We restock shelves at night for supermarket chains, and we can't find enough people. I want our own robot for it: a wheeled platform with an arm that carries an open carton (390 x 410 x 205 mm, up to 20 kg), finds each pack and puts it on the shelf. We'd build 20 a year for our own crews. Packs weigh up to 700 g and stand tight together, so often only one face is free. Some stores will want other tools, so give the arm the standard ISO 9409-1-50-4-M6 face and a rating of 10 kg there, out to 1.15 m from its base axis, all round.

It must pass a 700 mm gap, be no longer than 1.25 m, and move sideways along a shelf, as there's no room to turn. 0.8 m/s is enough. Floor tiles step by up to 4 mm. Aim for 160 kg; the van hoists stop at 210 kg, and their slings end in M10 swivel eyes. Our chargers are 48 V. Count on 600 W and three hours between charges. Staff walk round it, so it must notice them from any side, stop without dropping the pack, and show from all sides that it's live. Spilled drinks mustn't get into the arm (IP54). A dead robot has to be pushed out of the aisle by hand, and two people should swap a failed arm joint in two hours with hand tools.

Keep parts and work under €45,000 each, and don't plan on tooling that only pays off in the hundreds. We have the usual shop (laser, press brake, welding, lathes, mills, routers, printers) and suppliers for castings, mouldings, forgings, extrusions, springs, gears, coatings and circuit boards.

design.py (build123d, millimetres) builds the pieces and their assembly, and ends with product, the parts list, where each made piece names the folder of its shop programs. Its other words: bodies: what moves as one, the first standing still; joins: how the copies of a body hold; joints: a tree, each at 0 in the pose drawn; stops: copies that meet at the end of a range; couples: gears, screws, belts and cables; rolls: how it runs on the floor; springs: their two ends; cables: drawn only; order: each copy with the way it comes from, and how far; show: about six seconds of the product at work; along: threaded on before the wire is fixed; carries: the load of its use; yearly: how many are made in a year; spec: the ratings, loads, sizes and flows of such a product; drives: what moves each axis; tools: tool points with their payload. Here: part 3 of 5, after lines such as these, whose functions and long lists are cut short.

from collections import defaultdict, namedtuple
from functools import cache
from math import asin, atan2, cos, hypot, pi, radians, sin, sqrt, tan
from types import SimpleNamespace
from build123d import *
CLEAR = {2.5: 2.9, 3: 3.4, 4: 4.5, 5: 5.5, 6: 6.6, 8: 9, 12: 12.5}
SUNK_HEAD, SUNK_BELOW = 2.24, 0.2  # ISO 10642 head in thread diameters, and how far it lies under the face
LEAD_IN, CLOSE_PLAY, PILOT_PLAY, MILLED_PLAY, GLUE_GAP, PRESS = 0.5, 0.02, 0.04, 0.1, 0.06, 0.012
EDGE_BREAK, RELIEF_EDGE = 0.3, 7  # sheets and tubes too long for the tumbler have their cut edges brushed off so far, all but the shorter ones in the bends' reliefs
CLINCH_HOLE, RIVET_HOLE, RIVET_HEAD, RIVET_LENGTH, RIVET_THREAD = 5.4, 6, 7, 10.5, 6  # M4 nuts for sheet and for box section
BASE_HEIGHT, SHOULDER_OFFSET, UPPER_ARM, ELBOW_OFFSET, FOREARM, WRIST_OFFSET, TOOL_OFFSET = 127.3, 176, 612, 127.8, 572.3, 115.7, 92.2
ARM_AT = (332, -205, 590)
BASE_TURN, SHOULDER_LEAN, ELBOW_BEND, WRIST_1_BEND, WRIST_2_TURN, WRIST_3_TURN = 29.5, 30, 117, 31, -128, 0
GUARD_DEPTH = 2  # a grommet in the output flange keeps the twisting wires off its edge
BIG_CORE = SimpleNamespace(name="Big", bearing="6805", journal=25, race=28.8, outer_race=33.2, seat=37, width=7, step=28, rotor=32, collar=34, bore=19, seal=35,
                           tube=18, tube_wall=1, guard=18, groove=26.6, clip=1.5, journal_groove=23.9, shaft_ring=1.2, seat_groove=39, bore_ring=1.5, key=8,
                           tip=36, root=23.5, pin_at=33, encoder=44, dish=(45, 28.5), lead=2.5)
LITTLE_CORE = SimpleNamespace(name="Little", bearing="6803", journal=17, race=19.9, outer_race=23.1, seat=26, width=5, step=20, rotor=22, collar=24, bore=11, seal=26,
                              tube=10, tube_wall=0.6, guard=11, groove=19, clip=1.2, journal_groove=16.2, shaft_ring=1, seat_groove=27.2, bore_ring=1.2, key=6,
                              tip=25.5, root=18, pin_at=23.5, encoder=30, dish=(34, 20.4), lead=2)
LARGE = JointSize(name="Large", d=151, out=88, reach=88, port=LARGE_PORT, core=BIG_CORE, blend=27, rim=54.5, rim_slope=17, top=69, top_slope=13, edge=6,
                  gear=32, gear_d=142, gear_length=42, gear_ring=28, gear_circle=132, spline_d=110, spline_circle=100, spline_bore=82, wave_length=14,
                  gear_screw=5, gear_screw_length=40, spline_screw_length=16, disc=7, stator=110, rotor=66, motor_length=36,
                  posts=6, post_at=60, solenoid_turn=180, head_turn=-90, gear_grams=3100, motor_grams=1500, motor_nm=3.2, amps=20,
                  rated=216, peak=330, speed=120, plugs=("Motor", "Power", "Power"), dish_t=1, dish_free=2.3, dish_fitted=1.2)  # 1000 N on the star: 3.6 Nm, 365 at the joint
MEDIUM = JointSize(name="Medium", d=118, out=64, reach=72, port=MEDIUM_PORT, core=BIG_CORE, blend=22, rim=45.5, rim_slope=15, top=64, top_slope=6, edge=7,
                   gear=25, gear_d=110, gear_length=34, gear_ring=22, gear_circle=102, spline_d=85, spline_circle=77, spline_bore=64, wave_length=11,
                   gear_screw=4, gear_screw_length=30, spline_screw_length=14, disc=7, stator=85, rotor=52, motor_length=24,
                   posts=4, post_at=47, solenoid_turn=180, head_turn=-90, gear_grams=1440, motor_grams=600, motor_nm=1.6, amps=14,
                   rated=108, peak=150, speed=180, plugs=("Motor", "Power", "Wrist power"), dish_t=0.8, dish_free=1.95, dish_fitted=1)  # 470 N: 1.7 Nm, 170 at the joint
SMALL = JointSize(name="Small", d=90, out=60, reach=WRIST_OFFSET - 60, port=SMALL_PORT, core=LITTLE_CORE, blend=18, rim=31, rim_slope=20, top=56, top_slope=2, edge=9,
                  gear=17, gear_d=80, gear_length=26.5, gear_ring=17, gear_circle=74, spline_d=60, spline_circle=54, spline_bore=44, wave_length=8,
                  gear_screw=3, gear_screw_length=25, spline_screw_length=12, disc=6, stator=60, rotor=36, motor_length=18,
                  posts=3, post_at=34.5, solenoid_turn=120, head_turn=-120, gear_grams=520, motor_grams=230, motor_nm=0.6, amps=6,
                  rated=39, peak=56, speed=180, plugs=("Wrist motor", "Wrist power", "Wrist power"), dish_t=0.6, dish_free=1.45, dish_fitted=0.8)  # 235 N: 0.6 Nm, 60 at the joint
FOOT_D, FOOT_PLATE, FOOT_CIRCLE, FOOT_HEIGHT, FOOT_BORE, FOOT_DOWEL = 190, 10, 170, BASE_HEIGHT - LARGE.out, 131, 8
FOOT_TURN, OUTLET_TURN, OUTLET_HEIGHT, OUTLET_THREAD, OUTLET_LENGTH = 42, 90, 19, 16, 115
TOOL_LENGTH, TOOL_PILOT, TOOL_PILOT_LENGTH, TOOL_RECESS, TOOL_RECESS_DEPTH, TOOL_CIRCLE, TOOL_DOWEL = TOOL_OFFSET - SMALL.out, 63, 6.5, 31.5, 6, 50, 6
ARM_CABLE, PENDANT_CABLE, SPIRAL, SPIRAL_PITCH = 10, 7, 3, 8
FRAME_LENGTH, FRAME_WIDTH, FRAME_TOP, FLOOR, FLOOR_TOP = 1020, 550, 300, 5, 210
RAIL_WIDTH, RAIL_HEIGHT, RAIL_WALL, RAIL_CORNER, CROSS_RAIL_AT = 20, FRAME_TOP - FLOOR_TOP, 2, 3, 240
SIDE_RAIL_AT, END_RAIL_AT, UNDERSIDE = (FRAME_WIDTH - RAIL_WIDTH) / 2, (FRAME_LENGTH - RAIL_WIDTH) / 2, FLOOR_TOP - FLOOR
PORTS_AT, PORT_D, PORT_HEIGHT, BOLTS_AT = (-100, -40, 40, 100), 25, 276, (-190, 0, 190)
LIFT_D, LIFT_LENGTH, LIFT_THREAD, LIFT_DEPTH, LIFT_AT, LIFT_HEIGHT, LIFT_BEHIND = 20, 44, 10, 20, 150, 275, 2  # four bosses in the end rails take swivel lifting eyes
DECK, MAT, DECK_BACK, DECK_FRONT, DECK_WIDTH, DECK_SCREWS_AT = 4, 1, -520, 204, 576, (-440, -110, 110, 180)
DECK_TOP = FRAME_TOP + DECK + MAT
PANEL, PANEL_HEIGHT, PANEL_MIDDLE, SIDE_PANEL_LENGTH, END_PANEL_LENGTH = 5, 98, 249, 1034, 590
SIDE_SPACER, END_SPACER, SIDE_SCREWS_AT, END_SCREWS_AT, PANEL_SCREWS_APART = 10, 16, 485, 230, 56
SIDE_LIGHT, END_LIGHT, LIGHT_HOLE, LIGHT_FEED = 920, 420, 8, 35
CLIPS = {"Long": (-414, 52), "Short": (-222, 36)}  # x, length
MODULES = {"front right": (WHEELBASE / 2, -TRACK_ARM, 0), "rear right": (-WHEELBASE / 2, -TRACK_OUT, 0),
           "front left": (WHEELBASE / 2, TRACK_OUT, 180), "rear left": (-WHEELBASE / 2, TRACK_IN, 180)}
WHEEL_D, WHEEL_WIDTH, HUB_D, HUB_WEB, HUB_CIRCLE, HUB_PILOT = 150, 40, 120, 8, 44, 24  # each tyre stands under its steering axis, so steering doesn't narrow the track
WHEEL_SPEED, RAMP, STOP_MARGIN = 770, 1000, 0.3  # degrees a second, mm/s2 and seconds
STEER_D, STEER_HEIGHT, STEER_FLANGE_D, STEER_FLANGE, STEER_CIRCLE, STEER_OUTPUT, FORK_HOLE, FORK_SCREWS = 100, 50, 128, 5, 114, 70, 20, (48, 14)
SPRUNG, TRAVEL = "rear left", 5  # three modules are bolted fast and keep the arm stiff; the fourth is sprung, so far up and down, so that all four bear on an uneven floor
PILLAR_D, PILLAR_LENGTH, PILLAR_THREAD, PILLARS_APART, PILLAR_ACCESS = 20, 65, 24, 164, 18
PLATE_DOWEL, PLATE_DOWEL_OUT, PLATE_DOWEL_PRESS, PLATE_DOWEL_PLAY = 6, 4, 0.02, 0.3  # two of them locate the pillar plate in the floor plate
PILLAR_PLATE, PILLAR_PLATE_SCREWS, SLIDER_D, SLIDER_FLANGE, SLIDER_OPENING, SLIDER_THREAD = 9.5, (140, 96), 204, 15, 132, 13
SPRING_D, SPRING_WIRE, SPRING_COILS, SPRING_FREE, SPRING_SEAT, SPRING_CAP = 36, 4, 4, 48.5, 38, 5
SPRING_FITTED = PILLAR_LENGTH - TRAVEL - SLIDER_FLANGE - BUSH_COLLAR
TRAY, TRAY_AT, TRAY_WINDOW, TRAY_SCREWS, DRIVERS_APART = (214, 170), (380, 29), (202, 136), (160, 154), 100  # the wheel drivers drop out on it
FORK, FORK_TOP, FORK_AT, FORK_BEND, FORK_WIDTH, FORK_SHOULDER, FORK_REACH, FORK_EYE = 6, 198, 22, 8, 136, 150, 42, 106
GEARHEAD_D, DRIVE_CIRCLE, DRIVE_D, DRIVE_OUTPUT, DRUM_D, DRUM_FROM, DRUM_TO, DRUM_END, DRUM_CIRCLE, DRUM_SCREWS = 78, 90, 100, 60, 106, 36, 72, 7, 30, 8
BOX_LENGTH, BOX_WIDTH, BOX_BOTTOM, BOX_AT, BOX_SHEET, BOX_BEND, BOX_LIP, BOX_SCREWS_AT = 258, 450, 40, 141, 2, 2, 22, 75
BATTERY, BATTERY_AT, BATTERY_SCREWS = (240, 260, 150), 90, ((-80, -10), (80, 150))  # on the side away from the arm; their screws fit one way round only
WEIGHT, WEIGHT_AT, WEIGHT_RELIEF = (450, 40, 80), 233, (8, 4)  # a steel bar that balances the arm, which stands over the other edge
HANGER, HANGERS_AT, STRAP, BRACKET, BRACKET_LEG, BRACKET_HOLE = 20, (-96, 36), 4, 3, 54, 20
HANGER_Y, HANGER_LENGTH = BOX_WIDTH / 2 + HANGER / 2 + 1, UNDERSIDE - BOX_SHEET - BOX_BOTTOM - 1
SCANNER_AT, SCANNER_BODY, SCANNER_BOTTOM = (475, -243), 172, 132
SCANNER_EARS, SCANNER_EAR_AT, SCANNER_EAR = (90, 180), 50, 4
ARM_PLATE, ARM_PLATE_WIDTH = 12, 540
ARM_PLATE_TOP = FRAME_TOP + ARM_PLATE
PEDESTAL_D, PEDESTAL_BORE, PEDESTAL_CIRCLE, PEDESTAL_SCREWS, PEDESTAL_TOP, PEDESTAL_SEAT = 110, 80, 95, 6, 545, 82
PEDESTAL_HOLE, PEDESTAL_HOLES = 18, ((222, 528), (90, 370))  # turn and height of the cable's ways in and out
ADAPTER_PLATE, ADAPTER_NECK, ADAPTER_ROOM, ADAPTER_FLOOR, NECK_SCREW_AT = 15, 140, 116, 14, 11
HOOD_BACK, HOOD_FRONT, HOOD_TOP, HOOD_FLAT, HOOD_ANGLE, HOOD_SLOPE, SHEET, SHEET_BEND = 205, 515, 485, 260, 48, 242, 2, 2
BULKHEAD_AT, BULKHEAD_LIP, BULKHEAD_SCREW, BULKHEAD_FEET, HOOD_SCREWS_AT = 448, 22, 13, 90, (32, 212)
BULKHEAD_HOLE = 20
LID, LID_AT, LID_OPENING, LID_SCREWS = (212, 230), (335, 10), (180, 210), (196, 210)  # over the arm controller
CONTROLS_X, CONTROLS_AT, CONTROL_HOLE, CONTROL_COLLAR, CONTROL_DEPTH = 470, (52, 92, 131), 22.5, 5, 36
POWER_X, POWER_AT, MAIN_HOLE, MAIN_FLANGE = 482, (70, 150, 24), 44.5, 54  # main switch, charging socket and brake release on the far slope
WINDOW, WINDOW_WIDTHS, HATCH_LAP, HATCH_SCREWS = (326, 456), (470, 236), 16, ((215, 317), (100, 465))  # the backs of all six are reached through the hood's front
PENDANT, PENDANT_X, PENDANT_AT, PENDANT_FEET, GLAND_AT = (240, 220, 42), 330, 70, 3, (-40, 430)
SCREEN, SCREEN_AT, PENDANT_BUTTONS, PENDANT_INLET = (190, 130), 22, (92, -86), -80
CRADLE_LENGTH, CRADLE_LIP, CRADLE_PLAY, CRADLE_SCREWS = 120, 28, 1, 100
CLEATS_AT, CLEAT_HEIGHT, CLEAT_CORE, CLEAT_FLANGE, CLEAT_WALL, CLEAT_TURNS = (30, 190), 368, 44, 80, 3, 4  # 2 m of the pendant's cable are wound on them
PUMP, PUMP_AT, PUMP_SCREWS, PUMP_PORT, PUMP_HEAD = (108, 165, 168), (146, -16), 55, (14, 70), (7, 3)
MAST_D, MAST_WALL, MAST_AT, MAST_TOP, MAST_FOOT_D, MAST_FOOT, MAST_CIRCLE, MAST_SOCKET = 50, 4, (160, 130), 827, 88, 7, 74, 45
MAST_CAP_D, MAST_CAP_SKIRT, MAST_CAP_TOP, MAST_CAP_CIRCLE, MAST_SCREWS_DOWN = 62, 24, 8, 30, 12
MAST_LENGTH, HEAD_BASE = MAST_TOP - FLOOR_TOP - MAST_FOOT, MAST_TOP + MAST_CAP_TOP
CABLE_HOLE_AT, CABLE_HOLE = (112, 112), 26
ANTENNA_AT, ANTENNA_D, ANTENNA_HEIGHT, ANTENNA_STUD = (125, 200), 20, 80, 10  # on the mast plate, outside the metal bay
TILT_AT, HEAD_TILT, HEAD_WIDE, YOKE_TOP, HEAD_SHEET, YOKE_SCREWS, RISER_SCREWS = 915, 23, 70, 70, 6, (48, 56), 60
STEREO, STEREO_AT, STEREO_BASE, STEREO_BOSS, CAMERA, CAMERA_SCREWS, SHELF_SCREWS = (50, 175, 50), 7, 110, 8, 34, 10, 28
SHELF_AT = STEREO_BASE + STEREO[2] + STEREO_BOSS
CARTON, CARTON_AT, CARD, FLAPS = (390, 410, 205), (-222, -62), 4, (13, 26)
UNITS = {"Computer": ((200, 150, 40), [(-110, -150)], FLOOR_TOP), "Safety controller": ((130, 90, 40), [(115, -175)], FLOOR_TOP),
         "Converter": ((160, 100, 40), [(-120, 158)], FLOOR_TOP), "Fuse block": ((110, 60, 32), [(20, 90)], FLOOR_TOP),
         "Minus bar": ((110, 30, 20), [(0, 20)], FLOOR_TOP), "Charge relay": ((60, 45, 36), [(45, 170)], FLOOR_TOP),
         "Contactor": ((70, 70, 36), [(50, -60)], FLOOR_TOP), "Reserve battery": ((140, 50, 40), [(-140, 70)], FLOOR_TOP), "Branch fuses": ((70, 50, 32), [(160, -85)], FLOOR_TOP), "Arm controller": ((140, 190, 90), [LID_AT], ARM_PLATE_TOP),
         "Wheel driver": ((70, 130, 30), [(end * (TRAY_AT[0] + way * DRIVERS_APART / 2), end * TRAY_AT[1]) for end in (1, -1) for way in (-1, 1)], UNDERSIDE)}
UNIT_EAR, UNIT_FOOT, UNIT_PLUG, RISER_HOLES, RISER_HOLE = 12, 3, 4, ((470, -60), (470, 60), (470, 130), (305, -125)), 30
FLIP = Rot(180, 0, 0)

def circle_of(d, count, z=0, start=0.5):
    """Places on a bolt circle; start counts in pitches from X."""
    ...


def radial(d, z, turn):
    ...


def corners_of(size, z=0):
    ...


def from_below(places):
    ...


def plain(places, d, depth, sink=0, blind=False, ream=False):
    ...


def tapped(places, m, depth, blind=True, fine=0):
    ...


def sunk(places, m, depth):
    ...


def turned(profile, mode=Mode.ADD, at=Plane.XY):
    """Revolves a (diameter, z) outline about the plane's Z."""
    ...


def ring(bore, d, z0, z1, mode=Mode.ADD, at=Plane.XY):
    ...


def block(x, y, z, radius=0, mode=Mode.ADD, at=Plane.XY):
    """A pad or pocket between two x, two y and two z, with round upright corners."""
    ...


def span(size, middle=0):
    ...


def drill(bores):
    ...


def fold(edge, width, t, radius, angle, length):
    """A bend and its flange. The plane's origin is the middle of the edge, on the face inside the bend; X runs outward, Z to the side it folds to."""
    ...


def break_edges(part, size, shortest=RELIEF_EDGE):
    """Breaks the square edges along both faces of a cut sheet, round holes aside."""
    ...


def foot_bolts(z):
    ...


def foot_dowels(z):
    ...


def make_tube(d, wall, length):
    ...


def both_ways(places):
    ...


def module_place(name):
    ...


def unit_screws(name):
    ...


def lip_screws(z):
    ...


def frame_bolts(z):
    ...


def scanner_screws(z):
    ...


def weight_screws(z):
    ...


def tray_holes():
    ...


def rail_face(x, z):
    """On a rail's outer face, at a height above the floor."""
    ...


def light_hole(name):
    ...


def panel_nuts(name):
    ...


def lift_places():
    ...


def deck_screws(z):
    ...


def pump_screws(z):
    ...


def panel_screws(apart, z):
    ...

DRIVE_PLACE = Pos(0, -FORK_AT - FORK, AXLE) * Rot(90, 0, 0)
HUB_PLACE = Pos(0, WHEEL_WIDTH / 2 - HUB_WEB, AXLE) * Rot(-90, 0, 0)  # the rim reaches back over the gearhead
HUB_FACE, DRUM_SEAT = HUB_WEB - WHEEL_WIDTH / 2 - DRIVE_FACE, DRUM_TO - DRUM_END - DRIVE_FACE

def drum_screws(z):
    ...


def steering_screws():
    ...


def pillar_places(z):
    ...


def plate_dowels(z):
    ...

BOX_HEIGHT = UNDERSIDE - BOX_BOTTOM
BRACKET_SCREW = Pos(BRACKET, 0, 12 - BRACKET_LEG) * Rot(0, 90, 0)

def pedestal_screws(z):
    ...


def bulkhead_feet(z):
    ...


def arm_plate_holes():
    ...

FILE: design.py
@cache
def make_arm_plate(edge_break=EDGE_BREAK):
    with BuildPart() as plate:
        with BuildSketch():
            with Locations(((HOOD_BACK + FRAME_LENGTH / 2) / 2, 0)):
                RectangleRounded(FRAME_LENGTH / 2 - HOOD_BACK, ARM_PLATE_WIDTH, 4)
            with Locations(*RISER_HOLES):
                Circle(RISER_HOLE / 2, mode=Mode.SUBTRACT)
        extrude(amount=ARM_PLATE)
        break_edges(plate.part, edge_break)
        drill(arm_plate_holes())
    return plate.part


PEDESTAL_LENGTH, PEDESTAL_WALL, ADAPTER_HEIGHT = PEDESTAL_TOP - ARM_PLATE_TOP, (PEDESTAL_D - PEDESTAL_BORE) / 2, ARM_AT[2] - PEDESTAL_TOP
PEDESTAL_WAYS = [radial(PEDESTAL_D, z - ARM_PLATE_TOP, turn) for turn, z in PEDESTAL_HOLES]


def pedestal_profile():
    top = PEDESTAL_LENGTH
    return [(PEDESTAL_BORE, 0, LEAD_IN), (PEDESTAL_D, 0, LEAD_IN), (PEDESTAL_D, top, LEAD_IN), (PEDESTAL_SEAT, top, LEAD_IN), (PEDESTAL_SEAT, top - 5), (PEDESTAL_BORE, top - 5)]


def pedestal_holes():
    return tapped(pedestal_screws(PEDESTAL_LENGTH) + from_below(pedestal_screws(0)), 8, 20) + plain(PEDESTAL_WAYS, PEDESTAL_HOLE, PEDESTAL_WALL + 1)


@cache
def make_pedestal():
    with BuildPart() as pedestal:
        turned(pedestal_profile())
        drill(pedestal_holes())
    return pedestal.part

def adapter_profile():
    top, plate, pilot = ADAPTER_HEIGHT, ADAPTER_HEIGHT - ADAPTER_PLATE, PEDESTAL_SEAT - PILOT_PLAY
    return [(pilot - 10, -4, LEAD_IN), (pilot, -4, LEAD_IN), (pilot, 0), (ADAPTER_NECK, 0, 5), (ADAPTER_NECK, plate), (FOOT_D, plate, 1), (FOOT_D, top, 1),
            (ADAPTER_ROOM, top, LEAD_IN), (ADAPTER_ROOM, ADAPTER_FLOOR), (pilot - 10, ADAPTER_FLOOR, LEAD_IN)]


NECK_SCREW = radial(ADAPTER_NECK, NECK_SCREW_AT, -90)  # takes an antistatic strap


def adapter_holes():
    turn = Rot(0, 0, FOOT_TURN)
    return (plain(pedestal_screws(ADAPTER_FLOOR), CLEAR[8], ADAPTER_FLOOR) + tapped([turn * p for p in foot_bolts(ADAPTER_HEIGHT)], 8, ADAPTER_PLATE, blind=False)
            + plain([turn * p for p in foot_dowels(ADAPTER_HEIGHT)], FOOT_DOWEL - 0.02, 10, blind=True, ream=True) + tapped([NECK_SCREW], 5, 9))


@cache
def make_adapter():
    with BuildPart() as adapter:
        turned(adapter_profile())
        drill(adapter_holes())
    return adapter.part


HOOD_PLACE = Pos(HOOD_BACK, 0, HOOD_TOP)
HATCH_PLACE = Plane.YZ.offset(HOOD_FRONT).location
HOOD_GLAND = HATCH_PLACE * Pos(*GLAND_AT, SHEET)


def on_slope(side, x, down):
    """On the hood's near (-1) or far (1) slope, so far down from its top edge."""
    return Pos(x, side * HOOD_FLAT / 2, HOOD_TOP) * Rot(-side * HOOD_ANGLE, 0, 0) * Pos(0, side * down, 0)


def hood_screws():
    return [on_slope(side, x, down) for side in (-1, 1) for x in (HOOD_BACK + BULKHEAD_SCREW, BULKHEAD_AT - BULKHEAD_SCREW) for down in HOOD_SCREWS_AT]


def hood_controls():
    """Place and hole of stop button, key, start button, main switch, charging socket and brake release."""
    return [(on_slope(-1, CONTROLS_X, down), CONTROL_HOLE) for down in CONTROLS_AT] + [(on_slope(1, POWER_X, down), d) for down, d in zip(POWER_AT, (MAIN_HOLE, CONTROL_HOLE, CONTROL_HOLE))]


def cradle_screws(z):
    return [Pos(x, (PENDANT[1] - CRADLE_LENGTH) / 2, z) for x in span(CRADLE_SCREWS)]


def hatch_screws(z):
    return [Pos(side * y, high, z) for y, high in HATCH_SCREWS for side in (-1, 1)]


def cleat_places(z):
    return [Pos(y, CLEAT_HEIGHT, z) for y in CLEATS_AT]


CRADLE_PLACE = on_slope(1, PENDANT_X, PENDANT_AT)
PENDANT_PLACE = CRADLE_PLACE * Pos(0, 0, SHEET)


def hood_nuts():
    return [CRADLE_PLACE * p for p in cradle_screws(0)] + [Pos(*LID_AT) * p for p in corners_of(LID_SCREWS, HOOD_TOP)] + [HATCH_PLACE * p for p in hatch_screws(0)]


def window_outline(lap):
    with BuildSketch() as outline:
        half = [(wide / 2, z) for wide, z in zip(WINDOW_WIDTHS, WINDOW)]
        Polygon(*half, *[(-y, z) for y, z in half[::-1]], align=None)
        fillet(outline.vertices(), 8)
        if lap:
            offset(amount=lap)
    return outline.sketch


def hatch_holes():
    return plain(cleat_places(SHEET), CLINCH_HOLE, SHEET)


@cache
def make_hatch(edge_break=EDGE_BREAK):
    with BuildPart() as hatch:
        extrude(window_outline(HATCH_LAP), amount=SHEET)
        break_edges(hatch.part, edge_break)
        drill(plain(hatch_screws(SHEET), CLEAR[4], SHEET) + plain([Pos(*GLAND_AT, SHEET)], CLEAR[12], SHEET) + hatch_holes())
    return hatch.part


CLEAT_LENGTH = (CLEAT_TURNS + 0.5) * PENDANT_CABLE + CLEAT_WALL


@cache
def make_cleat():
    hollow, neck = CLEAT_CORE - 2 * CLEAT_WALL, CLEAT_LENGTH - CLEAT_WALL
    with BuildPart() as cleat:
        turned([(CLEAR[4], 0), (CLEAT_CORE, 0), (CLEAT_CORE, neck), (CLEAT_FLANGE, neck, 1), (CLEAT_FLANGE, CLEAT_LENGTH, 1), (hollow, CLEAT_LENGTH, 1), (hollow, CLEAT_WALL), (CLEAR[4], CLEAT_WALL)])
    return cleat.part


@cache
def make_cradle():
    """The pendant lies on its back in it, against the lower lip, and lifts out by hand."""
    t, r = SHEET, SHEET_BEND
    x, low = PENDANT[0] / 2 + CRADLE_PLAY - r, PENDANT[1] / 2 - r
    with BuildPart() as cradle:
        block((-x, x), (low - CRADLE_LENGTH, low), (0, t))
        fold(Plane((0, low, t), (0, 1, 0), (0, 0, 1)), 2 * (x - 3 * t), t, r, 90, CRADLE_LIP)
        for side in (1, -1):
            fold(Plane((side * x, low - CRADLE_LENGTH / 2, t), (side, 0, 0), (0, 0, 1)), CRADLE_LENGTH - 6 * t, t, r, 90, CRADLE_LIP)
        drill(plain(cradle_screws(t), CLEAR[4], t))
    return cradle.part


def hood_holes():
    return plain([HOOD_PLACE.inverse() * p for p in hood_nuts()], CLINCH_HOLE, SHEET)


@cache
def make_lid():
    with BuildPart() as lid:
        with BuildSketch():
            RectangleRounded(*LID, 8)
            with Locations(corners_of(LID_SCREWS)):
                Circle(CLEAR[4] / 2, mode=Mode.SUBTRACT)
        extrude(amount=SHEET)
    return lid.part


@cache
def hood_blank(edge_break):
    t, r, a = SHEET, SHEET_BEND, radians(HOOD_ANGLE)
    long, setback, local = HOOD_FRONT - HOOD_BACK - r - t, (r + t) * tan(a / 2), HOOD_PLACE.inverse()
    half, drop = HOOD_FLAT / 2 - setback, HOOD_SLOPE * sin(a)
    with BuildPart() as hood:
        block((0, long), (-half, half), (-t, 0))
        block(span(LID_OPENING[0], LID_AT[0] - HOOD_BACK), span(LID_OPENING[1], LID_AT[1]), (-t, 0), 6, Mode.SUBTRACT)
        for side in (1, -1):
            fold(Plane((long / 2, side * half, -t), (0, side, 0), (0, 0, -1)), long, t, r, HOOD_ANGLE, HOOD_SLOPE - setback)
        break_edges(hood.part, edge_break)
        block((long - t, long), span(2 * (half - t)), (-t, 0))  # the root of the front's bend
        fold(Plane((long, 0, -t), (1, 0, 0), (0, 0, -1)), 2 * (half - t), t, r, 90, 0)
        with BuildSketch(Plane.YZ.offset(long + r)):
            edge = [(HOOD_FLAT / 2 + (r + t) / tan(a), -r - t), (HOOD_FLAT / 2 + (drop - 4) / tan(a), 4 - drop), (HOOD_FLAT / 2 + (drop - 4) / tan(a), -drop)]
            Polygon(*[(-y, z) for y, z in edge], *edge[::-1], align=None)
        extrude(amount=t)
        extrude(local * HATCH_PLACE * window_outline(0), amount=-t, mode=Mode.SUBTRACT)
        break_edges(hood.part, edge_break)
        with BuildSketch(Plane(local * on_slope(-1, ARM_AT[0], (-ARM_AT[1] - HOOD_FLAT / 2 + t / 2 * sin(a)) / cos(a)))):
            Ellipse(PEDESTAL_D / 2 + 1, (PEDESTAL_D / 2 + 1) / cos(a) + t / 2 * tan(a))
        extrude(amount=-t, mode=Mode.SUBTRACT)
        drill([hole for p, d in hood_controls() for hole in plain([local * p], d, t)] + plain([local * p for p in hood_screws()], CLEAR[4], t))
    return hood.part


@cache
def make_hood():
    with BuildPart() as hood:
        add(hood_blank(EDGE_BREAK))
        drill(hood_holes())
    return hood.part


BULKHEAD_PLACES = [Plane((HOOD_BACK, 0, ARM_PLATE_TOP), (0, 1, 0), (1, 0, 0)).location, Plane((BULKHEAD_AT, 0, ARM_PLATE_TOP), (0, -1, 0), (-1, 0, 0)).location]


def bulkhead_holes():
    local = BULKHEAD_PLACES[0].inverse()
    return plain([local * p * Pos(0, 0, -SHEET) for p in hood_screws() if p.position.X < ARM_AT[0]], CLINCH_HOLE, SHEET)


@cache
def bulkhead_blank(edge_break):
    """Carries the hood. X runs across the platform, Y upward."""
    t, r, a, high = SHEET, SHEET_BEND, radians(HOOD_ANGLE), HOOD_TOP - ARM_PLATE_TOP
    inset = 2 * t + r
    edge = lambda side, down: (side * (HOOD_FLAT / 2 + down * cos(a) - inset * sin(a)), high - down * sin(a) - inset * cos(a))
    last, first = (high - r - t - inset * cos(a)) / sin(a), HOOD_SCREWS_AT[0] - 15
    with BuildPart() as bulkhead:
        with BuildSketch():
            Polygon(edge(-1, last), edge(1, last), edge(1, 0), edge(-1, 0), align=None)
        extrude(amount=t)
        for side in (1, -1):
            fold(Plane((*edge(side, (first + last - 1) / 2), t), (side * sin(a), cos(a), 0), (0, 0, 1)), last - 1 - first, t, r, 90, BULKHEAD_LIP - r - t)
        fold(Plane((0, r + t, t), (0, -1, 0), (0, 0, 1)), 2 * BULKHEAD_FEET + 60, t, r, 90, BULKHEAD_LIP - r - t)
        break_edges(bulkhead.part, edge_break, shortest=BULKHEAD_LIP)  # the lips' ends lie under the hood
        drill(plain([BULKHEAD_PLACES[0].inverse() * p for p in bulkhead_feet(ARM_PLATE_TOP + t)[:2]], CLEAR[5], t))
        for x in (-GLAND_AT[0], GLAND_AT[0]):  # ways for air and the pendant's cable
            ring(0, BULKHEAD_HOLE, 0, t, Mode.SUBTRACT, Plane.XY.shift_origin((x, GLAND_AT[1] - ARM_PLATE_TOP, 0)))
    return bulkhead.part


@cache
def make_bulkhead():
    with BuildPart() as bulkhead:
        add(bulkhead_blank(EDGE_BREAK))
        drill(bulkhead_holes())
    return bulkhead.part


@cache
def make_control(collar, high, square=False, hole=CONTROL_HOLE):
    """The body of a panel control, with its collar and its contact block."""
    with BuildPart() as control:
        turned([(0, -CONTROL_DEPTH), (hole - 0.5, -CONTROL_DEPTH, 2), (hole - 0.5, -SHEET - 1), (hole + 0.04, -SHEET), (hole + 0.04, 0), (0, 0)])
        block(span(collar), span(collar), (0, high), 4) if square else turned([(0, 0), (collar, 0), (collar, high, 1.5), (0, high)])
    return control.part


@cache
def make_mushroom():
    with BuildPart() as button:
        turned([(0, 0), (16, 0), (16, 7), (29, 9), (29, 16), (24, 20), (12, 22), (0, 22)])
    return button.part


@cache
def make_knob(d, high):
    with BuildPart() as knob:
        turned([(0, 0), (d, 0), (d, 4, 1), (0, 4)])
        block(span(3), span(d), (0, high), 1)
    return knob.part


@cache
def make_flap(d):
    """Hinged at the socket's upper edge."""
    with BuildPart() as flap:
        turned([(0, 0), (d, 0), (d, 4, 1), (0, 4)])
        ring(0, 5, *span(d / 2), at=Plane.YZ.shift_origin((0, -d / 2 - 1, 2.5)))
        block(span(10), (0, d / 2 + 5), (1.5, 3.5), 2)
    return flap.part


@cache
def make_pendant():
    wide, long, high = PENDANT
    with BuildPart() as pendant:
        block(span(wide), span(long), (PENDANT_FEET, high), 22)
        fillet(pendant.faces().sort_by(Axis.Z)[-1].edges(), 10)
        block(span(SCREEN[0]), span(SCREEN[1], SCREEN_AT), (high - 2, high), 3, Mode.SUBTRACT)
        for x in span(wide - 60):
            block(span(20, x), (long / 2 - CRADLE_LENGTH, long / 2 - 10), (0, PENDANT_FEET), 5)
        block(span(24, 60 - wide / 2), (-75, -25), (0, PENDANT_FEET), 8)
    return pendant.part


@cache
def make_screen():
    with BuildPart() as screen:
        block(span(SCREEN[0]), span(SCREEN[1], SCREEN_AT), (PENDANT[2] - 2, PENDANT[2] - 1), 3)
    return screen.part


def pump_holes():
    return tapped(from_below(pump_screws(0)), 5, 10, blind=False)


@cache
def make_pump_case():
    wide, long, high = PUMP
    with BuildPart() as case:
        block(span(wide), span(high, high / 2), (-long / 2, long / 2 - 3), 3, at=Plane.XZ)
        ring(0, 16, high, high + 6, at=Plane.XY.shift_origin((*PUMP_PORT, 0)))
        drill(pump_holes())
    return case.part


def pump_corners():
    wide, long, high = PUMP
    return [Pos(x, -long / 2, z) * Rot(90, 0, 0) for x in span(wide - 14) for z in span(high - 14, high / 2)]


@cache
def make_pump_front():
    wide, long, high = PUMP
    with BuildPart() as front:
        with BuildSketch(Plane.XZ.offset(long / 2 - 3)):
            with Locations((0, high / 2)):
                RectangleRounded(wide, high, 3)
            with Locations([(9 * (k - (n - 1) / 2), 20 + 10 * row) for row, n in enumerate((4, 5, 7)) for k in range(n)]):
                Circle(2.4, mode=Mode.SUBTRACT)
        extrude(amount=3)
        drill(plain(pump_corners(), *PUMP_HEAD))
    return front.part


# ================================================================ mast and head
def mast_foot_profile():
    bore, top = MAST_D + 0.15, MAST_FOOT + MAST_SOCKET
    return [(MAST_D - 2 * MAST_WALL, 0, LEAD_IN), (MAST_FOOT_D, 0, LEAD_IN), (MAST_FOOT_D, MAST_FOOT, LEAD_IN), (MAST_D + 10, MAST_FOOT), (MAST_D + 10, top, LEAD_IN),
            (bore, top, 1), (bore, MAST_FOOT), (MAST_D - 2 * MAST_WALL, MAST_FOOT)]


def mast_foot_holes():
    return plain(circle_of(MAST_CIRCLE, 4, MAST_FOOT), CLEAR[5], MAST_FOOT)


@cache
def make_mast_foot():
    with BuildPart() as foot:
        turned(mast_foot_profile())
        drill(mast_foot_holes())
    return foot.part


def mast_screws(d, top):
    return [radial(d, top - MAST_SCREWS_DOWN, turn) for turn in (30, 150, 270)]


def mast_holes():
    return tapped(mast_screws(MAST_D, MAST_LENGTH), 4, MAST_WALL + 0.5, blind=False)


@cache
def make_mast():
    with BuildPart() as mast:
        add(make_tube(MAST_D, MAST_WALL, MAST_LENGTH))
        drill(mast_holes())
    return mast.part


def mast_cap_profile():
    bore = MAST_D + 0.15
    return [(bore, -MAST_CAP_SKIRT, 1), (MAST_CAP_D, -MAST_CAP_SKIRT, LEAD_IN), (MAST_CAP_D, MAST_CAP_TOP, LEAD_IN), (16, MAST_CAP_TOP, LEAD_IN), (16, 0), (bore, 0)]


def mast_cap_holes():
    return plain(circle_of(MAST_CAP_CIRCLE, 4, MAST_CAP_TOP), CLEAR[4], MAST_CAP_TOP) + sunk(mast_screws(MAST_CAP_D, 0), 4, 6.5)


@cache
def make_mast_cap():
    with BuildPart() as cap:
        turned(mast_cap_profile())
        drill(mast_cap_holes())
    return cap.part


@cache
def make_antenna():
    with BuildPart() as antenna:
        turned([(0, -ANTENNA_STUD), (12, -ANTENNA_STUD, LEAD_IN), (12, 0), (ANTENNA_D, 0), (ANTENNA_D, 8), (ANTENNA_D - 4, ANTENNA_HEIGHT, 3), (0, ANTENNA_HEIGHT)])
    return antenna.part


PAN_BASE, PAN_SHAFT = 18, 40  # the pan-tilt unit's heights count from its underside, the head's from the tilt axis
TILT_HEIGHT = TILT_AT - HEAD_BASE


def pan_base_holes():
    return tapped(from_below(circle_of(MAST_CAP_CIRCLE, 4)), 4, 10, blind=False)


@cache
def make_pan_base():
    with BuildPart() as base:
        turned([(0, 0), (MAST_CAP_D, 0, LEAD_IN), (MAST_CAP_D, PAN_BASE), (PAN_SHAFT, PAN_BASE), (PAN_SHAFT, PAN_BASE + 20), (0, PAN_BASE + 20)])
        drill(pan_base_holes())
    return base.part


@cache
def make_pan_body():
    axis = Plane.XZ.shift_origin((0, 0, TILT_HEIGHT))
    with BuildPart() as body:
        block(span(HEAD_WIDE), span(HEAD_WIDE + 4), (PAN_BASE + 0.1, TILT_HEIGHT), 4)
        ring(0, HEAD_WIDE - 0.5, *span(HEAD_WIDE + 3), at=axis)
        ring(0, PAN_SHAFT, *span(HEAD_WIDE + 14), at=axis)
        ring(0, PAN_SHAFT + 0.06, PAN_BASE, PAN_BASE + 20.1, Mode.SUBTRACT)
    return body.part


def yoke_screws(z):
    return corners_of(YOKE_SCREWS, z)


def yoke_holes():
    return tapped(yoke_screws(YOKE_TOP), 4, 10, blind=False)


YOKE_INSIDE, YOKE_HEAD = HEAD_WIDE / 2 + 2.1, (4.5, 1.5)


def yoke_heads():
    return [face.location * p for face in (Plane.XZ, Plane.XZ.reverse()) for p in circle_of(52, 12, YOKE_INSIDE + 11)]


@cache
def make_yoke():
    inner = YOKE_INSIDE
    with BuildPart() as yoke:
        with BuildSketch(Plane.XZ):
            Circle(HEAD_WIDE / 2)
            Rectangle(HEAD_WIDE, YOKE_TOP, align=(Align.CENTER, Align.MIN))
        extrude(amount=inner + 6, both=True)
        block(span(HEAD_WIDE), span(2 * inner), (-HEAD_WIDE, YOKE_TOP - 12), mode=Mode.SUBTRACT)
        for face in (Plane.XZ, Plane.XZ.reverse()):
            turned([(0, inner + 6), (66, inner + 6), (66, inner + 11, 2), (0, inner + 11)], at=face)
        ring(0, PAN_SHAFT + 0.06, *span(HEAD_WIDE + 14.2), Mode.SUBTRACT, Plane.XZ)
        drill(yoke_holes() + plain(yoke_heads(), *YOKE_HEAD))
    return yoke.part


def riser_screws(z):
    return [Pos(x, 0, z) for x in span(28, STEREO_AT)]


def head_plate_holes():
    return plain(yoke_screws(HEAD_SHEET) + [Pos(0, y) * p for y in span(2 * RISER_SCREWS) for p in riser_screws(HEAD_SHEET)], CLEAR[4], HEAD_SHEET)


@cache
def make_head_plate():
    with BuildPart() as plate:
        block(span(86, 2), span(2 * RISER_SCREWS + 24), (0, HEAD_SHEET), 4)
        drill(head_plate_holes())
    return plate.part


@cache
def make_riser():
    high = STEREO_BASE - YOKE_TOP - HEAD_SHEET
    with BuildPart() as riser:
        block(span(STEREO[0] + 4, STEREO_AT), span(20), (0, high), 4)
        drill(plain(riser_screws(high), CLEAR[4], high))
    return riser.part


def shelf_screws(z):
    return [Pos(STEREO_AT, y, z) for y in span(2 * SHELF_SCREWS)]


def camera_screws(z):
    return from_below([Pos(STEREO_AT, y, z) for y in span(2 * CAMERA_SCREWS)])


def shelf_holes():
    return plain(shelf_screws(HEAD_SHEET), CLEAR[4], HEAD_SHEET) + sunk(camera_screws(0), 3, HEAD_SHEET)


@cache
def make_camera_shelf():
    with BuildPart() as shelf:
        block(span(64, STEREO_AT), span(2 * SHELF_SCREWS + 16), (0, HEAD_SHEET), 3)
        drill(shelf_holes())
    return shelf.part


def stereo_holes():
    return (tapped(from_below([Pos(0, y) * p for y in span(2 * RISER_SCREWS) for p in riser_screws(STEREO_BASE)]), 4, 8, blind=False)
            + tapped(shelf_screws(SHELF_AT), 4, 8, blind=False))


@cache
def make_stereo_camera():
    deep, long, high = STEREO
    with BuildPart() as camera:
        block(span(deep, STEREO_AT), (STEREO_BASE, STEREO_BASE + high), span(long), 4, at=Plane.XZ)
        block(span(deep - 10, STEREO_AT), span(2 * SHELF_SCREWS + 14), (STEREO_BASE + high, SHELF_AT), 3)
        for y in (-50, 50):  # its two windows
            ring(0, 28, STEREO_AT + deep / 2 - 2, STEREO_AT + deep, Mode.SUBTRACT, Plane.YZ.shift_origin((0, y, STEREO_BASE + high / 2)))
        drill(stereo_holes())
    return camera.part


@cache
def make_projector():
    with BuildPart() as hood:
        block((STEREO_AT + STEREO[0] / 2, 66), span(50), (STEREO_BASE + 2, STEREO_BASE + 34), 3)
        ring(0, 22, 60, 66, Mode.SUBTRACT, Plane.YZ.shift_origin((0, 0, STEREO_BASE + 18)))
    return hood.part


@cache
def make_stereo_plugs():
    with BuildPart() as plugs:
        block((-40, STEREO_AT - STEREO[0] / 2), span(60, -20), (STEREO_BASE + 4, STEREO_BASE + 28), 2)
        block((-62, -40), span(60, -20), (STEREO_BASE - 2, STEREO_BASE + 34), 3)
    return plugs.part


CAMERA_AXIS = Plane.YZ.shift_origin((0, 0, SHELF_AT + HEAD_SHEET + CAMERA / 2)).offset(STEREO_AT)


def camera_holes():
    return tapped(camera_screws(SHELF_AT + HEAD_SHEET), 3, 6, blind=False)


@cache
def make_camera():
    with BuildPart() as camera:
        block(span(CAMERA), span(CAMERA), span(CAMERA), 2, at=CAMERA_AXIS)
        turned([(0, -17), (13, -17), (13, -34, 1), (9, -34), (8, -56), (0, -56)], at=CAMERA_AXIS)
        drill(camera_holes())
    return camera.part


@cache
def make_lens():
    with BuildPart() as lens:
        turned([(0, 17), (33, 17), (33, 35), (50, 35, 1), (50, 46), (47, 46), (47, 49), (54, 49, 1), (54, 70), (64, 72), (64, 78), (58, 78), (48, 72), (0, 74)], at=CAMERA_AXIS)
    return lens.part


@cache
def make_carton():
    long, wide, high = CARTON
    with BuildPart() as carton:
        block(span(long), span(wide), (0, high))
        block(span(long - 2 * CARD), span(wide - 2 * CARD), (2 * CARD, high), mode=Mode.SUBTRACT)
        block(span(CARD), span(wide - 2 * CARD), (CARD, high), mode=Mode.SUBTRACT)  # where the inner bottom flaps meet
        for side, angle in zip((-1, 1), FLAPS):
            hinge = Plane(Pos(side * (long / 2 - CARD / 2), 0, high - CARD / 2) * Rot(0, -side * angle, 0))
            block(span(CARD), span(wide - 2), (-180, 0), at=hinge)
    return carton.part


# ================================================================ where each copy sits, what it moves with, and when it goes in
at, bodies, joins, order, pieces = defaultdict(list), {"frame": []}, [], [], {}
joints, drives, couples, stops, springs, cables, wheels = [], [], [], [], [], [], []
steps = [order]
UP, DOWN = (0, 0, 1), (0, 0, -1)
SCREW_KINDS = {"Cap": "ISO4762", "Button": "ISO7380", "Sunk": "ISO10642"}


def xyz(place, point=(0, 0, 0)):
    return [round(v, 3) for v in (place * Pos(*point)).position]


def heading(place, way=UP):
    return [round(v, 5) for v in (place * Pos(*way)).position - place.position]


def copy(name, place, body):
    at[name].append(place)
    bodies.setdefault(body, []).append(f"{name}-{len(at[name])}")
    return bodies[body][-1]


def step(copies, place=Pos(), way=UP, travel=60, **how):
    steps[-1].append({"put": list(copies), **how} if how else {"put": list(copies), "from": heading(place, way), "travel": travel})


def put(name, place, body="frame", way=UP, travel=60, **how):
    """Adds one copy; it comes from the way given in its own coordinates."""
    new = copy(name, place, body)
    step([new], place, way, travel, **how)
    return new


def put_all(name, places, body="frame", way=UP, travel=60):
    """Adds copies that don't touch each other; those that come from one side share a step."""
    new, sides = [copy(name, p, body) for p in places], defaultdict(list)
    for one, place in zip(new, places):
        sides[tuple(heading(place, way))].append(one)
    for side, copies in sides.items():
        step(copies, way=side, travel=travel)
    return new


def screws(kind, m, length, places, body="frame", on=Pos(), travel=0, then=None):
    """Screws go in along their own axes, with medium threadlocker in metal threads; then: the side from which they reach that line."""
    name = f"{kind} screw M{m}x{length}"
    pieces[name] = {"bought": f"{SCREW_KINDS[kind]} M{m}x{length}"}
    put_all(name, [on * (p * Pos(0, 0, -SUNK_BELOW) if kind == "Sunk" else p) for p in places], body, travel=travel or length + 4)
    if then:
        last = steps[-1].pop()
        step(last["put"], path=[[round(v * last["travel"], 3) for v in last["from"]], then])


def begin():
    steps.append([])


def end(name, place, way=UP, travel=60):
    """What was put together on the bench since begin() goes in as one."""
    done = steps.pop()
    order.append({"group": name, "steps": done})
    step(["@" + name], place, way, travel)


def join(how, *pairs):
    joins.extend([a, b, how] for a, b in pairs)


def hinge(name, on, moves, place, way=UP, limit=0):
    joints.append({"name": name, "type": "hinge", "on": on, "moves": moves, "at": xyz(place), "axis": heading(place, way), **({"range": [-limit, limit]} if limit else {})})


def drive(name, by, rated, peak, speed, brake=True):
    drives.append({"joint": name, "by": by, "rated": rated, "peak": peak, "speed": speed, "brake": brake})


GROMMETS = {"Port": (PORT_D, RAIL_WIDTH), "Light": (LIGHT_HOLE, RAIL_WIDTH), "Riser": (RISER_HOLE, ARM_PLATE), "Deck": (CABLE_HOLE, DECK), "Fork": (FORK_HOLE, FORK),
            "Bulkhead": (BULKHEAD_HOLE, SHEET + 1), "Pedestal": (PEDESTAL_HOLE, PEDESTAL_WALL),
            **{c.name + " flange": (c.guard, GUARD_DEPTH) for c in (BIG_CORE, LITTLE_CORE)}}  # hole and length


def grommets(kind, places, host, body="frame"):
    join("press", *[(one, host) for one in put_all(kind + " grommet", places, body, travel=GROMMETS[kind][1] + 3)])


def rivet_nuts(places, rail):
    join("crimp", *[(nut, rail) for nut in put_all("Rivet nut", places, travel=RIVET_LENGTH + 3)])


def clinch_nuts(places, sheet):
    """Pressed in from behind the face that the places lie on."""
    join("press", *[(nut, sheet) for nut in put_all("Clinch nut", [p * Pos(0, 0, -SHEET) * FLIP for p in places], travel=5)])


def build_frame():
    floor = put("Floor plate", Pos(0, 0, UNDERSIDE))
    side_places = both_ways([Pos(0, -SIDE_RAIL_AT, FLOOR_TOP)])
    sides = [put(name, p, travel=100) for name, p in zip(("Side rail", "Ballast rail"), side_places)]
    across = [put(name, p, travel=100) for name, x in (("Cross rail", CROSS_RAIL_AT), ("End rail", END_RAIL_AT)) for p in both_ways([Pos(x, 0, FLOOR_TOP) * Rot(0, 0, 90)])]
    join("weld", *[(rail, floor) for rail in sides + across], *[(a, b) for a in across for b in sides])  # MAG, stitched; at the ballast rail the arc is kept on the bar
    for rail, place in zip(across[2:], at["End rail"]):
        join("weld", *[(boss, rail) for boss in put_all("Lifting boss", [place * p * Pos(0, 0, LIFT_LENGTH - RAIL_WIDTH - LIFT_BEHIND) for p in lift_places()], travel=30)])
    for k in range(2):
        grommets("Port", [at["Cross rail"][k] * rail_face(y, PORT_HEIGHT) for y in PORTS_AT], across[k])
        for name, place, rail in (("Side rail", side_places[k], sides[k]), ("End rail", at["End rail"][k], across[2 + k])):
            grommets("Light", [place * light_hole(name) * Pos(0, 0, -RAIL_WIDTH) * FLIP], rail)
        rivet_nuts([at["End rail"][k] * p for p in panel_nuts("End rail")], across[2 + k])
    rivet_nuts([side_places[0] * p for p in panel_nuts("Side rail")] + deck_screws(FRAME_TOP)[::2], sides[0])
    put_all("Bolt sleeve", frame_bolts(FLOOR_TOP), travel=100)
    put("Counterweight", Pos(0, WEIGHT_AT, FLOOR_TOP), travel=100)
    screws("Sunk", 6, 20, weight_screws(UNDERSIDE))
    for place in both_ways([Pos(*SCANNER_AT)]):
        step([copy("Scanner body", place, "frame"), copy("Scanner window", place, "frame")], way=DOWN)
        screws("Cap", 5, 10, from_below(scanner_screws(UNDERSIDE - SCANNER_EAR)), on=place)
    for name, tray in zip(("front drivers", "rear drivers"), both_ways([Pos(*TRAY_AT, UNDERSIDE - FLOOR)])):
        begin()
        put("Driver tray", tray)
        put_all("Wheel driver", [tray * Pos(x, 0, FLOOR) for x in span(DRIVERS_APART)])
        screws("Cap", 5, 8, [hole.place * Pos(0, 0, UNIT_FOOT) for hole in tray_holes()], on=tray)
        end(name, tray, DOWN)
        screws("Cap", 5, 10, from_below(corners_of(TRAY_SCREWS)), on=tray)
    for name in MODULES:
        if name == SPRUNG:
            build_suspension()
        build_wheel_module(name)
    for name, (_, spots, z) in UNITS.items():
        if z == FLOOR_TOP:
            put_all(name, [Pos(x, y, z) for x, y in spots], travel=100)
            screws("Cap", 5, 8, unit_screws(name), on=Pos(0, 0, UNIT_FOOT))
    return sides, across[2:]


def module_seat(name):
    """The body that a module's steering actuator is screwed to."""
    return name + " slider" if name == SPRUNG else "frame"

def build_suspension():
    """Built on the bench, where the slider lines the pillars up before their screws are tightened."""
    place, body, joint = module_place(SPRUNG), module_seat(SPRUNG), SPRUNG + " suspension"
    foot = FLOOR_TOP + PILLAR_PLATE
    top = foot + PILLAR_LENGTH
    on_pillars = lambda z: [place * p for p in pillar_places(z)]
    begin()
    plate = put("Pillar plate", place * Pos(0, 0, FLOOR_TOP))
    join("press", *[(dowel, plate) for dowel in put_all("Plate dowel", [place * p for p in plate_dowels(FLOOR_TOP - PLATE_DOWEL_OUT)], way=DOWN, travel=15)])
    put_all("Pillar", on_pillars(foot))
    begin()
    slider = put("Slider", place * Pos(0, 0, UNDERSIDE), body)
    bushes = put_all("Pillar bush", on_pillars(foot + TRAVEL), body)
    join("press", *[(bush, slider) for bush in bushes])
    end("slider", place, travel=90)
    screws("Cap", 8, 25, from_below(on_pillars(FLOOR_TOP)))
    coils = put_all("Wheel spring", on_pillars(top - SPRING_FITTED))
    caps = put_all("Spring cap", on_pillars(top))
    screws("Cap", 8, 25, on_pillars(top + SPRING_CAP))
    end("suspension", place, travel=110)
    screws("Cap", 5, 12, from_below(corners_of(PILLAR_PLATE_SCREWS, UNDERSIDE)), on=place)
    joints.append({"name": joint, "type": "slide", "on": "frame", "moves": body, "at": xyz(place, (0, 0, foot + PILLAR_LENGTH / 2)), "axis": list(UP), "range": [-TRAVEL, TRAVEL]})
    stops.extend([{"joint": joint, "at": -TRAVEL, "between": [slider, plate]}, {"joint": joint, "at": TRAVEL, "between": [bushes[0], caps[0]]}])
    springs.extend({"copy": coil, "from": [body, xyz(p)], "to": ["frame", xyz(p, (0, 0, SPRING_FITTED))]} for coil, p in zip(coils, at["Wheel spring"]))


def build_wheel_module(name):
    place, seat, fork, wheel = module_place(name), module_seat(name), name + " fork", name + " wheel"
    motor, hub = place * DRIVE_PLACE, place * HUB_PLACE
    steering = [copy("Steering case", place, seat), copy("Steering output", place, fork)]
    step(steering, way=DOWN, travel=70)
    screws("Sunk", 5, 16 if name == SPRUNG else 10, steering_screws(), seat, place)
    bracket = put("Fork", place, fork, DOWN)
    grommets("Fork", [place * Pos(0, 0, FORK_TOP - FORK) * FLIP], bracket, fork)
    screws("Cap", 6, 16, from_below(corners_of(FORK_SCREWS, FORK_TOP - FORK)), fork, place)
    driving = [copy("Drive case", motor, fork), copy("Drive output", motor, wheel)]
    step(driving, motor)
    screws("Cap", 5, 12, from_below(circle_of(DRIVE_CIRCLE, 6, -FORK)), fork, motor, travel=65, then=[0, 0, -140])
    rim, tyre = copy("Hub", hub, wheel), copy("Tyre", hub, wheel)
    step([rim, tyre], path=[heading(hub, (0, 0, 45)), [0, 0, -160]])
    screws("Cap", 5, 16, circle_of(HUB_CIRCLE, 6, HUB_WEB), wheel, hub, then=[0, 0, -120])
    put("Drum cap", motor, fork, travel=40)
    screws("Button", 3, 10, drum_screws(DRUM_SEAT + DRUM_END - 2), fork, motor)
    join("snap", (put("Conduit", place, fork, (0, -1, 0), 50), bracket))
    hinge(name + " steering", seat, fork, place * Pos(0, 0, FLOOR_TOP))
    hinge(wheel, fork, wheel, hub)
    drive(name + " steering", steering, 20, 40, 240)
    drive(wheel, driving, 15, 32, WHEEL_SPEED)
    wheels.append([wheel, tyre])


def build_pedestal():
    under = Pos(*ARM_AT[:2])
    begin()
    grommets("Riser", [Pos(x, y, ARM_PLATE_TOP) for x, y in RISER_HOLES], put("Arm plate", Pos(0, 0, FRAME_TOP)))
    grommets("Pedestal", [under * Pos(0, 0, ARM_PLATE_TOP) * p for p in PEDESTAL_WAYS], put("Pedestal", under * Pos(0, 0, ARM_PLATE_TOP)))
    screws("Cap", 8, 30, from_below(pedestal_screws(FRAME_TOP)), on=under)
    end("pedestal", Pos())
    screws("Cap", 8, 110, from_below(frame_bolts(UNDERSIDE)))
    put("Arm controller", Pos(*LID_AT, ARM_PLATE_TOP))
    screws("Cap", 5, 12, unit_screws("Arm controller"), on=Pos(0, 0, UNIT_FOOT))
    for name, place in zip(("rear bulkhead", "front bulkhead"), BULKHEAD_PLACES):
        begin()
        bulkhead = put("Bulkhead", place)
        clinch_nuts([place * hole.place for hole in bulkhead_holes()], bulkhead)
        end(name, place, (0, 1, 0), 180)
    grommets("Bulkhead", [Pos(BULKHEAD_AT, *GLAND_AT) * Rot(0, 90, 0)], bulkhead)
    screws("Cap", 5, 12, bulkhead_feet(ARM_PLATE_TOP + SHEET))
    begin()
    hood = put("Hood", HOOD_PLACE)
    clinch_nuts(hood_nuts(), hood)
    for (place, _), parts in zip(hood_controls(), (("Stop switch", "Stop button"), ("Key switch", "Key"), ("Start switch", "Start button"), ("Main switch", "Main knob"), ("Charge socket", "Charge flap"),
                                                    ("Release switch", "Release knob"))):
        unit = [copy(part, place * Pos(0, 0, CONTROL_COLLAR * k), "frame") for k, part in enumerate(parts)]
        step(unit, place, travel=45)
        join("snap", (unit[0], hood))
    end("hood", Pos(), travel=260)
    screws("Button", 4, 8, hood_screws())
    begin()
    clinch_nuts([HATCH_PLACE * p for p in cleat_places(SHEET)], put("Hatch", HATCH_PLACE))
    put("Cable gland", HOOD_GLAND, travel=15)
    put("Gland nut", HOOD_GLAND * Pos(0, 0, -SHEET) * FLIP, travel=10)
    put_all("Cleat", [HATCH_PLACE * p for p in cleat_places(SHEET)], travel=10)
    screws("Button", 4, 8, cleat_places(SHEET + CLEAT_WALL), on=HATCH_PLACE, travel=45)
    end("hatch", HATCH_PLACE, travel=30)
    screws("Button", 4, 8, hatch_screws(SHEET), on=HATCH_PLACE)
    put("Lid", Pos(*LID_AT, HOOD_TOP))
    screws("Button", 4, 8, corners_of(LID_SCREWS, HOOD_TOP + SHEET), on=Pos(*LID_AT))
    cradle = put("Cradle", CRADLE_PLACE)
    screws("Button", 4, 8, cradle_screws(SHEET), on=CRADLE_PLACE)
    stop, power = [PENDANT_PLACE * Pos(side * PENDANT_BUTTONS[0], PENDANT_BUTTONS[1], PENDANT[2]) for side in (1, -1)]
    pendant = [copy(*part, "frame") for part in (("Pendant", PENDANT_PLACE), ("Pendant screen", PENDANT_PLACE), ("Pendant stop", stop), ("Pendant button", power))]
    step(pendant, PENDANT_PLACE)
    join("rests", (pendant[0], cradle))
    top = under * Pos(0, 0, PEDESTAL_TOP)
    adapter = put("Adapter", top)
    screws("Cap", 8, 30, pedestal_screws(ADAPTER_FLOOR), on=top)
    screws("Button", 5, 8, [NECK_SCREW], on=top)
    join("press", *[(dowel, adapter) for dowel in put_all("Foot dowel", [FOOT_PLACE * p for p in foot_dowels(-10)])])


def build_batteries():
    for x, hanger_x in zip(span(2 * BOX_AT), HANGERS_AT):
        box = Pos(x, 0, BOX_BOTTOM)
        begin()
        put("Battery box", box)
        put("Battery", box * Pos(0, 0, BOX_SHEET), travel=170)
        screws("Button", 6, 10, from_below([Pos(*p) for p in BATTERY_SCREWS]), on=box)
        end("rear battery" if x < 0 else "front battery", box, DOWN, 30)
        shared = [p for p in lip_screws(BOX_HEIGHT - BOX_SHEET) if abs(x + p.position.X - hanger_x) < 2 * HANGER]
        screws("Cap", 5, 8, from_below([p for p in lip_screws(BOX_HEIGHT - BOX_SHEET) if p not in shared]), on=box)
        begin()
        put("Strap", Pos(hanger_x, 0, BOX_BOTTOM - STRAP))
        feet = [Pos(hanger_x, y, BOX_BOTTOM) for y in span(2 * HANGER_Y)]
        put_all("Hanger", feet)
        screws("Button", 5, 16, from_below(feet), on=Pos(0, 0, -STRAP))
        tops = [Pos(hanger_x + HANGER / 2, y, UNDERSIDE - BOX_SHEET) for y in span(2 * HANGER_Y)]
        put_all("Slot nut", [top * BRACKET_SCREW * Pos(0, 0, -BRACKET) for top in tops], way=(-1, 0, 0))
        put_all("Bracket", tops, way=(1, 0, 0), travel=20)
        screws("Button", 5, 8, [top * BRACKET_SCREW for top in tops])
        end("rear hanger" if x < 0 else "front hanger", box, DOWN, 30)
        screws("Cap", 5, 10, from_below(shared), on=box * Pos(0, 0, -BRACKET))


def build_deck(sides, ends):
    under = Pos(*MAST_AT)
    foot = put("Mast foot", under * Pos(0, 0, FLOOR_TOP), travel=100)
    screws("Cap", 5, 12, circle_of(MAST_CIRCLE, 4, FLOOR_TOP + MAST_FOOT), on=under)
    mast = put("Mast", under * Pos(0, 0, FLOOR_TOP + MAST_FOOT), travel=100)
    begin()
    grommets("Deck", [Pos(*CABLE_HOLE_AT, FRAME_TOP + DECK)], put("Mast plate", Pos(0, 0, FRAME_TOP)))
    put("Antenna", Pos(*ANTENNA_AT, FRAME_TOP + DECK), travel=15)
    put("Gland nut", Pos(*ANTENNA_AT, FRAME_TOP) * FLIP, travel=10)
    end("mast plate", Pos(), travel=550)
    begin()
    deck, pump = put("Deck", Pos(0, 0, FRAME_TOP)), Pos(*PUMP_AT, FRAME_TOP + DECK)
    mat = put("Mat", Pos(0, 0, FRAME_TOP + DECK))
    step([copy(part, pump, "frame") for part in ("Pump case", "Pump front")] + [copy("Pump screw", pump * p, "frame") for p in pump_corners()])
    put("Pump button", pump * Pos(PUMP[0] / 2 - 24, -PUMP[1] / 2, PUMP[2] - 30) * Rot(90, 0, 0), travel=10)
    screws("Cap", 5, 12, from_below(pump_screws(-DECK)), on=pump)
    end("deck", Pos(), travel=300)
    screws("Sunk", 4, 16, deck_screws(FRAME_TOP + DECK))
    join("glue", (mast, foot), (mat, deck))
    for kind, rails, reach, spacer, apart, length, turn in (("Side", sides, FRAME_WIDTH / 2, SIDE_SPACER, SIDE_SCREWS_AT, 25, 0), ("End", ends, FRAME_LENGTH / 2, END_SPACER, END_SCREWS_AT, 30, 90)):
        for rail, face in zip(rails, both_ways([Rot(0, 0, turn) * Pos(0, -reach, PANEL_MIDDLE) * Rot(90, 0, 0)])):
            join("glue", (put(kind + " light strip", face, travel=30), rail))
            put_all(kind + " spacer", [face * p for p in panel_screws(apart, 0)], travel=30)
            panel = put(kind + " panel", face * Pos(0, 0, spacer), travel=30)
            screws("Button", 4, length, panel_screws(apart, spacer + PANEL), on=face)
            if panel == "Side panel-1":
                join("clamp", *[(put(name + " clip", face * Pos(x, PANEL_HEIGHT / 2, spacer), way=(0, 1, 0), in_place="opened"), panel) for name, (x, _) in CLIPS.items()])
    join("rests", (put("Carton", Pos(*CARTON_AT, DECK_TOP)), mat))
    return mast


def build_head():
    top = Pos(*MAST_AT, MAST_TOP)
    begin()
    put("Mast cap", top)
    unit = [copy("Pan base", HEAD_PLACE, "frame"), copy("Pan body", HEAD_PLACE, "head"), copy("Tilt yoke", TILT_PLACE, "cameras")]
    step(unit + [copy("Yoke screw", TILT_PLACE * p, "cameras") for p in yoke_heads()])
    screws("Cap", 4, 16, from_below(circle_of(MAST_CAP_CIRCLE, 4)), on=top, travel=45)
    end("pan-tilt unit", top)
    screws("Sunk", 4, 10, mast_screws(MAST_CAP_D, 0), on=top)
    put("Head plate", TILT_PLACE * Pos(0, 0, YOKE_TOP), "cameras")
    screws("Cap", 4, 14, yoke_screws(YOKE_TOP + HEAD_SHEET), "cameras", TILT_PLACE)
    put_all("Riser", [TILT_PLACE * Pos(0, y, YOKE_TOP + HEAD_SHEET) for y in span(2 * RISER_SCREWS)], "cameras")
    step([copy(part, TILT_PLACE, "cameras") for part in ("Stereo camera", "Projector", "Stereo plugs")], TILT_PLACE)
    screws("Cap", 4, 45, from_below([Pos(0, y) * p for y in span(2 * RISER_SCREWS) for p in riser_screws(YOKE_TOP)]), "cameras", TILT_PLACE)
    shelf = TILT_PLACE * Pos(0, 0, SHELF_AT)
    begin()
    put("Camera shelf", shelf, "cameras")
    step([copy(part, TILT_PLACE, "cameras") for part in ("Colour camera", "Lens")], TILT_PLACE)
    screws("Sunk", 3, 10, camera_screws(0), "cameras", shelf)
    end("colour camera", shelf)
    screws("Cap", 4, 12, shelf_screws(HEAD_SHEET), "cameras", shelf)
    hinge("head pan", "frame", "head", HEAD_PLACE * Pos(0, 0, PAN_BASE + 10), limit=170)
    hinge("head tilt", "head", "cameras", TILT_PLACE, (0, 1, 0))
    joints[-1]["range"] = [-90 - HEAD_TILT, 90 - HEAD_TILT]
    drive("head pan", unit[:2], 12, 24, 240)
    drive("head tilt", unit[1:], 2, 4, 360)


# The arm's frames: each joint's housing, and the frame that its output turns with
FOOT_PLACE = Pos(*ARM_AT) * Rot(0, 0, FOOT_TURN)
BASE_OUT = FOOT_PLACE * Pos(0, 0, BASE_HEIGHT)
BASE = BASE_OUT * Rot(0, 0, BASE_TURN - 90 - FOOT_TURN)
SHOULDER_OUT = BASE * Pos(SHOULDER_OFFSET, 0, 0) * Rot(0, 90, 0)
SHOULDER = SHOULDER_OUT * Rot(0, 0, 180 - SHOULDER_LEAN)
ELBOW = SHOULDER * Pos(UPPER_ARM, 0, 0) * Rot(0, 0, 180)
ELBOW_OUT = ELBOW * Rot(0, 0, 180 - ELBOW_BEND)
COUNTERPART = ELBOW_OUT * Pos(0, 0, -ELBOW_OFFSET) * FLIP
WRIST_1 = COUNTERPART * Pos(FOREARM, 0, 0) * Rot(0, 0, 180)
WRIST_1_OUT = WRIST_1 * Rot(0, 0, 180 + WRIST_1_BEND)
WRIST_2 = WRIST_1_OUT * Pos(0, 0, -WRIST_OFFSET) * Rot(0, -90, 0)
WRIST_2_OUT = WRIST_2 * Rot(0, 0, WRIST_2_TURN)
WRIST_3 = WRIST_2_OUT * Pos(0, 0, -WRIST_OFFSET) * Rot(0, -90, 0)
WRIST_3_OUT = WRIST_3 * Rot(0, 0, WRIST_3_TURN)
TOOL_FLANGE = WRIST_3_OUT * Pos(0, 0, -SMALL.out)
TOOL = TOOL_FLANGE * Pos(0, 0, -TOOL_LENGTH) * FLIP
ALONG_UPPER_ARM, ALONG_FOREARM = SHOULDER * Rot(0, 90, 0) * Rot(0, 0, 90), COUNTERPART * Rot(0, 90, 0) * Rot(0, 0, -90)  # Z along the tube, X toward the hose
HEAD_PLACE = Pos(*MAST_AT, HEAD_BASE)
TILT_PLACE = Pos(*MAST_AT, TILT_AT) * Rot(0, HEAD_TILT, 0)
OUTLET = FOOT_PLACE * radial(LARGE.d, OUTLET_HEIGHT, OUTLET_TURN)
CABLE_OUT, CABLE_IN = [Pos(*ARM_AT[:2]) * radial(0, z, turn) for turn, z in PEDESTAL_HOLES]
CABLE_LOOP, SPIRAL_ALONG = ((226, -242, 483), (211, -231, 472), (180, -106, 519), (164, -54, 534), (162, -46, 538)), (0.2, 0.8)


@cache
def cable_loop():
    """The arm's cable between pedestal and outlet."""
    return Edge.make_spline([Vector(p) for p in (xyz(CABLE_OUT, (0, 0, 58)), *CABLE_LOOP, xyz(OUTLET, (0, 0, OUTLET_LENGTH)))], [Vector(heading(CABLE_OUT)), Vector(heading(OUTLET, DOWN))])


Axle = namedtuple("Axle", "name size housing output housing_body output_body")
AXLES = [Axle("base", LARGE, BASE, BASE_OUT, "shoulder", "frame"), Axle("shoulder", LARGE, SHOULDER, SHOULDER_OUT, "upper arm", "shoulder"),
         Axle("elbow", MEDIUM, ELBOW, ELBOW_OUT, "upper arm", "forearm"), Axle("wrist 1", SMALL, WRIST_1, WRIST_1_OUT, "forearm", "wrist 1 link"),
         Axle("wrist 2", SMALL, WRIST_2, WRIST_2_OUT, "wrist 1 link", "wrist 2 link"), Axle("wrist 3", SMALL, WRIST_3, WRIST_3_OUT, "wrist 2 link", "tool")]
